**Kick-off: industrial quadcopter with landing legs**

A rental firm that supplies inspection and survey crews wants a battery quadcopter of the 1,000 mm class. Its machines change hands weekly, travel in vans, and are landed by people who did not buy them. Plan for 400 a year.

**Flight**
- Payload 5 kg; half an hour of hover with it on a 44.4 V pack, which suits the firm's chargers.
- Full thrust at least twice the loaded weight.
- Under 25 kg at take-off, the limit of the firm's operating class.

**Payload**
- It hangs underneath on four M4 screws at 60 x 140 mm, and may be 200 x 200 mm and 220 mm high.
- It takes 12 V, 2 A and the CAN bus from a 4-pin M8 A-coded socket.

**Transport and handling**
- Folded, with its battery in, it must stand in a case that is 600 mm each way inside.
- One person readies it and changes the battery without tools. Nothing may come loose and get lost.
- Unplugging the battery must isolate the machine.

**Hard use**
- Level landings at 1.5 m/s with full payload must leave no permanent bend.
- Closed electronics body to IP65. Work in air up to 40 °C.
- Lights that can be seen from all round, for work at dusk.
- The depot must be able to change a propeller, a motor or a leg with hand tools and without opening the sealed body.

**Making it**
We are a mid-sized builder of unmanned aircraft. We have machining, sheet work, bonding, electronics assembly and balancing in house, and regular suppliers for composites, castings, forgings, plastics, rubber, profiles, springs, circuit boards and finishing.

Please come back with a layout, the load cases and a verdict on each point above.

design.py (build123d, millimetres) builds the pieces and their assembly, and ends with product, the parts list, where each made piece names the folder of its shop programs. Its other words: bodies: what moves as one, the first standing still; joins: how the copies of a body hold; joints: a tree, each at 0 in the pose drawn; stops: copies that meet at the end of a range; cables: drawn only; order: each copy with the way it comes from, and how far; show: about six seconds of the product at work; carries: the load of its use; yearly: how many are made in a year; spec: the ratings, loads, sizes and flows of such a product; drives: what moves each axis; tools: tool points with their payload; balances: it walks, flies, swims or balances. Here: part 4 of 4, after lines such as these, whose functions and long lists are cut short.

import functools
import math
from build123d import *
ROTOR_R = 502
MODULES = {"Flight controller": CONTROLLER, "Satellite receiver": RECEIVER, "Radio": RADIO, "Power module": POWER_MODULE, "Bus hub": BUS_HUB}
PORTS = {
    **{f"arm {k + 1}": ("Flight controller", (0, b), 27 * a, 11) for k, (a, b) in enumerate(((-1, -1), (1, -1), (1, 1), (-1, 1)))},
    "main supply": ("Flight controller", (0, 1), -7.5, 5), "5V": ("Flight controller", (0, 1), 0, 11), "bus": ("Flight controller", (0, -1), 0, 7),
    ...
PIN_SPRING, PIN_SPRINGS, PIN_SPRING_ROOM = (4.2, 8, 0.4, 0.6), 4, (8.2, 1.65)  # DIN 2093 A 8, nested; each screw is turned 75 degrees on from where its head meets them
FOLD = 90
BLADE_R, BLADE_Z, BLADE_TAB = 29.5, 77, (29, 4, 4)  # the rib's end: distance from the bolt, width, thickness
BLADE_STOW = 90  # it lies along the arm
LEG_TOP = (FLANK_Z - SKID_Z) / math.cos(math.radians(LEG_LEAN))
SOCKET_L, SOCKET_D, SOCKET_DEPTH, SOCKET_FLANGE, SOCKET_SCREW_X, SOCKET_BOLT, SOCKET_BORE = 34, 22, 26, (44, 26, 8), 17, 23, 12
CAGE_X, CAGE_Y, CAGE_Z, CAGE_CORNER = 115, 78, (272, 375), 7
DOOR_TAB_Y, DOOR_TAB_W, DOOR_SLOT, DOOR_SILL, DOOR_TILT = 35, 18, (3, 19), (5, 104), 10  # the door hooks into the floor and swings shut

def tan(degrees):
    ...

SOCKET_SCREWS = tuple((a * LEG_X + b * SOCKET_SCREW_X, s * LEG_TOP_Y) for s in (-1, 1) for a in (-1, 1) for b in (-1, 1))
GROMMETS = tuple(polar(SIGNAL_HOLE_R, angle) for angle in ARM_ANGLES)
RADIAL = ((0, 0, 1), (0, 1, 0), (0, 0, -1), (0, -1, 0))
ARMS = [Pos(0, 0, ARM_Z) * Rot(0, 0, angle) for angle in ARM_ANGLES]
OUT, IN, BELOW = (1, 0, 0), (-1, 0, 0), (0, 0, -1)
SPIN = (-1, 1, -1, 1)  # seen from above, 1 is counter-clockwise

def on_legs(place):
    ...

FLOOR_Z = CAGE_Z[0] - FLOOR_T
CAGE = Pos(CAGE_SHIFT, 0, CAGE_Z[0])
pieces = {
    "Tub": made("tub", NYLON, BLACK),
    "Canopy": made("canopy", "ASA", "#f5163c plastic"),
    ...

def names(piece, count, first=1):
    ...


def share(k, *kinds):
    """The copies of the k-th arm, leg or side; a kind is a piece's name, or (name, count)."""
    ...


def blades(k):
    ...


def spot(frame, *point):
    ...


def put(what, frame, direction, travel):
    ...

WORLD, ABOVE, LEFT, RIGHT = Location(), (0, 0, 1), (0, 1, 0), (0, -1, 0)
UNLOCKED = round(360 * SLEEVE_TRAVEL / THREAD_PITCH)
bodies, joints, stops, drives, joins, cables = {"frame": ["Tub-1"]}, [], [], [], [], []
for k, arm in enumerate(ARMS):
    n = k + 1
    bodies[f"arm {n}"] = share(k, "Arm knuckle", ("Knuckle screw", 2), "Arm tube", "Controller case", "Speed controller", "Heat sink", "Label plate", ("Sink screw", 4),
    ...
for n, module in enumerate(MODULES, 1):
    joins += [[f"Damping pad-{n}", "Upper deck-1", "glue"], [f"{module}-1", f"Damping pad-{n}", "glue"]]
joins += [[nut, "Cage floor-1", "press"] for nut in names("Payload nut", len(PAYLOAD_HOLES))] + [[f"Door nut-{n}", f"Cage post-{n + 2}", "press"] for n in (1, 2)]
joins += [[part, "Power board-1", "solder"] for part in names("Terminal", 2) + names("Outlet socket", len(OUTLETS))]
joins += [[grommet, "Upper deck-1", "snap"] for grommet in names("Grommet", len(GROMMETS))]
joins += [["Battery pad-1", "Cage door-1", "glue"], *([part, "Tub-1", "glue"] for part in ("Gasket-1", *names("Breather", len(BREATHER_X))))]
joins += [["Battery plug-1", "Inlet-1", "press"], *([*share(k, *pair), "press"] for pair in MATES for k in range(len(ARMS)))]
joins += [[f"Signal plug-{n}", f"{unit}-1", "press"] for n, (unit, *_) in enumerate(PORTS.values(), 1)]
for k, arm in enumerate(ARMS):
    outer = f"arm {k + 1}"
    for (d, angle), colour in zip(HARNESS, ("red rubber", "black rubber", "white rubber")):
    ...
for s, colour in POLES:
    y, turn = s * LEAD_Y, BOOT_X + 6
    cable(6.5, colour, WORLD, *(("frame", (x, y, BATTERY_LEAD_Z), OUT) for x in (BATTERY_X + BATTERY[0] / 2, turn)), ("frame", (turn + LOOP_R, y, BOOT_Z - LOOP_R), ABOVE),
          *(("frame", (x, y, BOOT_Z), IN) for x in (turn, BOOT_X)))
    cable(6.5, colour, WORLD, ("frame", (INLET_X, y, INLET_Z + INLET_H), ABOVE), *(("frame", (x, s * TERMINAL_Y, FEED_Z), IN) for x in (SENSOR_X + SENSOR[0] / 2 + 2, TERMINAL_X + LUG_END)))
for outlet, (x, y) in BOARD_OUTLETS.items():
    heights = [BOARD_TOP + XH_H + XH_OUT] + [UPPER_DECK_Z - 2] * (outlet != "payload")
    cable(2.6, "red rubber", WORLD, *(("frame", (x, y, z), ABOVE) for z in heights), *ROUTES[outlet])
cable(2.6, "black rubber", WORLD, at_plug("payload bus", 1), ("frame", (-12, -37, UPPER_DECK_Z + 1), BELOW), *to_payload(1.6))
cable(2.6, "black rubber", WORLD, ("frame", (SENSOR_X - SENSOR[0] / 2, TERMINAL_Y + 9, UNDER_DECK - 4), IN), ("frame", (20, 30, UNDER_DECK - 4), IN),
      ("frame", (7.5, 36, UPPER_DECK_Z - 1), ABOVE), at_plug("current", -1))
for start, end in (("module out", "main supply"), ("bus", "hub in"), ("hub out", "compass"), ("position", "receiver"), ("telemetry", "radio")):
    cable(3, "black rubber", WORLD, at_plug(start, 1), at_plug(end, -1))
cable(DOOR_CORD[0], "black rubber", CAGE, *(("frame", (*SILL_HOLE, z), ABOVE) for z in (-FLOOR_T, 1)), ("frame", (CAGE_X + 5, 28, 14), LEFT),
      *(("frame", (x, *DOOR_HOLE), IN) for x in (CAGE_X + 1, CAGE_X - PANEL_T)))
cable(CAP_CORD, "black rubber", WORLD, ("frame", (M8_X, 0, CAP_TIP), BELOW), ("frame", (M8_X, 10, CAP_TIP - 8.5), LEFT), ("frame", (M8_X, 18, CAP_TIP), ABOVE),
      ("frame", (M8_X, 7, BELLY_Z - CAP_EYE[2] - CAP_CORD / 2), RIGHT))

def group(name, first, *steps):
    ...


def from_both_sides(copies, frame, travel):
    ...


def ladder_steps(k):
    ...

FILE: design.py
def arm_steps(k):
    arm, n = ARMS[k], k + 1
    mine = lambda piece, count=1: share(k, (piece, count))
    outer, inner, root_screws = mine("Bearing outer", 2), mine("Bearing inner", 2), mine("Root screw", 8)
    springs, seat_screws = mine("Pin spring", 2 * PIN_SPRINGS), mine("Seat screw", 4)
    return [
        group(f"bell {n}", f"Bell-{n}", put(mine("Magnet ring"), arm, BELOW, 30)),
        group(f"shaft {n}", f"Rotor shaft-{n}", put([outer[1], inner[1]], arm, BELOW, 40)),
        group(f"motor {n}", f"Motor base-{n}", put(mine("Stator") + mine("Motor plug"), arm, ABOVE, 40), put(f"@shaft {n}", arm, ABOVE, 50), put([outer[0], inner[0]], arm, BELOW, 20),
              put(mine("Shim"), arm, BELOW, 15), put(mine("Circlip"), arm, BELOW, 15), put(f"@bell {n}", arm, ABOVE, 45), put(mine("Bell screw", 2), arm, ABOVE, 15)),  # then balanced
        group(f"pod {n}", f"Motor seat-{n}", put(f"@motor {n}", arm, ABOVE, 20), put(mine("Motor screw", 4), arm, BELOW, 55),
              put(mine("Accessory plate"), arm, BELOW, 15), put(mine("Plate screw", 2), arm, BELOW, 15)),
        group(f"lamp board {n}", f"Lamp board-{n}", put(mine("Lamp socket"), arm, IN, 10)),
        group(f"lamp {n}", f"Lamp lens-{n}", put(f"@lamp board {n}", arm, IN, 25), put(mine("Lamp board screw", 2), arm, IN, 25),
              put(mine("Lamp plug"), arm, IN, 15)),  # on its lead, which hangs out of the tube
        group(f"sink {n}", f"Heat sink-{n}", put(mine("Speed controller"), arm, BELOW, 15), put(mine("Label plate"), arm, ABOVE, 10)),
        group(f"controller {n}", f"Controller case-{n}", put(f"@sink {n}", arm, ABOVE, 25), put(mine("Sink screw", 4), arm, BELOW, 40)),
        group(f"sleeve {n}", f"Lock sleeve-{n}", put(mine("Sleeve ring"), arm, IN, 40)),
        group(f"outer arm {n}", f"Arm knuckle-{n}", put(mine("Arm tube"), arm, OUT, 50), *from_both_sides(mine("Knuckle screw", 2), arm, 10)),
        *(group(f"blade {n}{side}", blade_copy, put(sleeve, arm, ABOVE, 15)) for side, blade_copy, sleeve in zip("ab", blades(k), mine("Blade sleeve", 2))),  # joined in the mould
        group(f"propeller {n}", f"Prop hub-{n}", *(put(mine(piece, 2), arm, ABOVE, 15) for piece in ("Blade bush", "Blade spring", "Blade shim")),
              *(put(f"@blade {n}{side}", arm, ABOVE, 20) for side in "ab"),  # a pair that is matched to 0.2% in weight times radius
              put(mine("Blade washer", 2), arm, ABOVE, 10), put(mine("Hub bar"), arm, ABOVE, 10), put(mine("Blade bolt", 2) + mine("Bar screw"), arm, ABOVE, 30)),  # then balanced
        group(f"arm {n}", f"Arm root-{n}", put(mine("Root tube"), arm, IN, 60),
              *(put(root_screws[2 * j:2 * j + 2], arm, side, 10) for j, side in enumerate(RADIAL)), put(mine("Arm seal"), arm, IN, 90),
              put(f"@outer arm {n}", arm, OUT, 40), *from_both_sides(mine("Pin washer", 2), arm, 15), put(mine("Hinge pin"), arm, LEFT, 45),
              *(step for j in range(PIN_SPRINGS) for step in from_both_sides(springs[j::PIN_SPRINGS], arm, 10)), *from_both_sides(mine("Pin screw", 2), arm, 15),
              put(f"@sleeve {n}", arm, OUT, 340),  # slid along the tube, and then screwed onto the root
              put(f"@controller {n}", arm, ABOVE, 40),  # its leads and their plugs go ahead, through the spout and the tube
              put(f"@pod {n}", arm, OUT, 100), *from_both_sides([seat_screws[:2], seat_screws[2:]], arm, 10), put(mine("Pinch screw", 2), arm, LEFT, 25),
              put(mine("Tongue screw", 2), arm, ABOVE, 20), put(mine("Controller clamp"), arm, BELOW, 25), put(mine("Band screw", 2), arm, BELOW, 25),
              put(f"@lamp {n}", arm, OUT, 25), *from_both_sides(mine("Lamp screw", 2), arm, 10),
              put(mine("Cable bung"), arm, IN, 70),  # pushed in along the controller's leads
              put(f"@propeller {n}", arm, ABOVE, 15), put(mine("Hub screw", 4), arm, ABOVE, 35)),
        put(f"@arm {n}", arm, OUT, 90), put(mine("Arm plug"), arm, OUT, 12),  # the plug comes in with the arm, on its leads
    ]


def socket_rings(k):
    foot = on_legs(Pos(0, 0, LEG_TOP))[k].position
    return [f"Socket ring-{n}" for n, screw in enumerate(SOCKET_SCREWS, 1) if math.dist(screw, (foot.X, foot.Y)) < SOCKET_SCREW_X + 1]


order = [
    {"put": ["Tub-1"]}, put(names("Breather", 2) + ["Payload socket-1"], WORLD, ABOVE, 60), put("Cap eye-1", WORLD, BELOW, 10), put("Socket nut-1", WORLD, BELOW, 10), put("Payload cap-1", WORLD, BELOW, 10),
    put("Inlet seal-1", WORLD, BELOW, 10), put("Inlet-1", WORLD, BELOW, 20), put(names("Inlet screw", 2), WORLD, BELOW, 15),
    group("board", "Power board-1", put(names("Arm socket", 4) + names("Outlet socket", 4) + names("Terminal", 2), WORLD, ABOVE, 15)),
    group("deck", "Lower deck-1", put(names("Lower saddle", 4) + names("Standoff", 8) + ["Current sensor-1"], WORLD, ABOVE, 15),
          put(names("Saddle screw", 16) + names("Standoff screw", 8) + names("Board screw", 4) + names("Sensor screw", 2), WORLD, BELOW, 20), put(names("Board nut", 4), WORLD, ABOVE, 15),
          put("@board", WORLD, ABOVE, 45), put(names("Board nut", 4, 5), WORLD, ABOVE, 10)),
    put("@deck", WORLD, ABOVE, 60),
    put(names("Lug", 2), WORLD, ABOVE, 10), put(names("Terminal screw", 2), WORLD, ABOVE, 15),  # the lugs come on the inlet's leads, plus through the sensor
    *(step for k in range(4) for step in (group(f"socket {k + 1}", f"Leg socket-{k + 1}", put(socket_rings(k), WORLD, ABOVE, 5)), put(f"@socket {k + 1}", WORLD, BELOW, 20))),
    put(names("Socket screw", 8), WORLD, ABOVE, 60),
    *ladder_steps(0), *ladder_steps(1),
    *(group(f"post {n}", f"Cage post-{n + 2}", put(f"Door nut-{n}", WORLD, IN, 10)) for n in (1, 2)),
    group("cage", "Cage floor-1", put(names("Payload nut", 4), WORLD, ABOVE, 10), put(names("Cage post", 2) + names("Battery rail", 3), WORLD, ABOVE, 15),
          *(put(f"@post {n}", WORLD, ABOVE, 15) for n in (1, 2)), put(names("Post screw", 4) + names("Rail screw", 6), WORLD, BELOW, 15),
          *(step for j, (wall, side) in enumerate((("Cage side-1", RIGHT), ("Cage side-2", LEFT), ("Cage front-1", IN)))
            for step in (put(wall, WORLD, side, 15), put(share(j, ("Wall screw", 4)), WORLD, side, 10))),
          put("Cage lid-1", WORLD, ABOVE, 15), put(names("Post screw", 4, 5), WORLD, ABOVE, 15)),
    put("@cage", WORLD, BELOW, 130), put(names("Hanger screw", 4), WORLD, BELOW, 20),
    *(step for k in range(len(ARMS)) for step in arm_steps(k)),
    *(step for n in range(1, 5) for step in (group(f"saddle {n}", f"Upper saddle-{n}", put(f"Saddle dowel-{n}", WORLD, ABOVE, 10)), put(f"@saddle {n}", WORLD, ABOVE, 30))),
    put(names("Clamp screw", 16), WORLD, ABOVE, 30), put("Outlet plug-4", WORLD, ABOVE, 15),
    group("upper deck", "Upper deck-1", put(names("Grommet", len(GROMMETS)), WORLD, ABOVE, 10)), put("@upper deck", WORLD, ABOVE, 20), put(names("Deck screw", 16), WORLD, ABOVE, 15),
    put(names("Damping pad", len(MODULES)), WORLD, ABOVE, 15), put([f"{module}-1" for module in MODULES], WORLD, ABOVE, 20),
    *(put([f"Signal plug-{n}" for n, socket in enumerate(PORTS.values(), 1) if socket[1] == side[:2]], WORLD, side, 8) for side in (OUT, IN, LEFT, RIGHT)),
    put(names("Outlet plug", 3), WORLD, ABOVE, 40),  # through the hatch
    put("Gasket-1", WORLD, ABOVE, 50), put("Canopy-1", WORLD, ABOVE, 60), put(names("Canopy screw", 8), WORLD, ABOVE, 35),
    put("Battery-1", WORLD, OUT, 250), put("Battery plug-1", WORLD, BELOW, 12),
    group("door", "Cage door-1", put("Battery pad-1", WORLD, IN, 15)),
    {**put("@door", WORLD, (tan(DOOR_TILT), 0, 1), 6), "turn": {"at": spot(CAGE, CAGE_X, 0, 0), "axis": list(LEFT), "angle": DOOR_TILT}},
    put(names("Door screw", 2), WORLD, OUT, 12),
]


def every(joint, values):
    return {joint.format(k + 1): value for k, value in enumerate(values if isinstance(values, list) else [values] * len(ARMS))}


show = [
    {"move": every("rotor {}", [1800 * s for s in SPIN]), "seconds": 2.5, "steady": True},
    {"move": every("blade {}a", BLADE_STOW) | every("blade {}b", -BLADE_STOW), "seconds": 0.8},
    {"move": every("lock {}", UNLOCKED), "seconds": 0.6},
    {"move": every("fold {}", FOLD), "seconds": 1.2},
    {"move": every("fold {}", 0), "seconds": 1},
    {"move": every("lock {}", 0), "seconds": 0.5},
    {"move": every("blade {}a", 0) | every("blade {}b", 0), "seconds": 0.6},
]

PAYLOAD_KG, PEAK_THRUST = 5, 108
product = {
    "name": "Folding industrial quadcopter",
    "yearly": 400,
    "pieces": pieces,
    "bodies": bodies,
    "joins": joins,
    "joints": joints,
    "stops": stops,
    "drives": drives,
    "tools": [{"on": "Cage floor-1", "at": [0, 0, FLOOR_Z], "payload_kg": PAYLOAD_KG}],
    "balances": True,
    "carries": [{"on": ["Cage floor-1"], "newtons": round(PAYLOAD_KG * 9.81)}],
    "cables": cables,
    "order": order,
    "show": show,
    "spec": {"grams": 12000, "volts": 44.4, "watts": 2400, "run_hours": 0.5, "ip": 65,  # watts and hours in loaded hover; IP65 holds for the closed body
             "loads": [{"on": "Prop hub-1", "newtons": PEAK_THRUST, "way": list(ABOVE), "at": spot(ARMS[0], ROTOR_R, 0, BLADE_Z)}]},
}
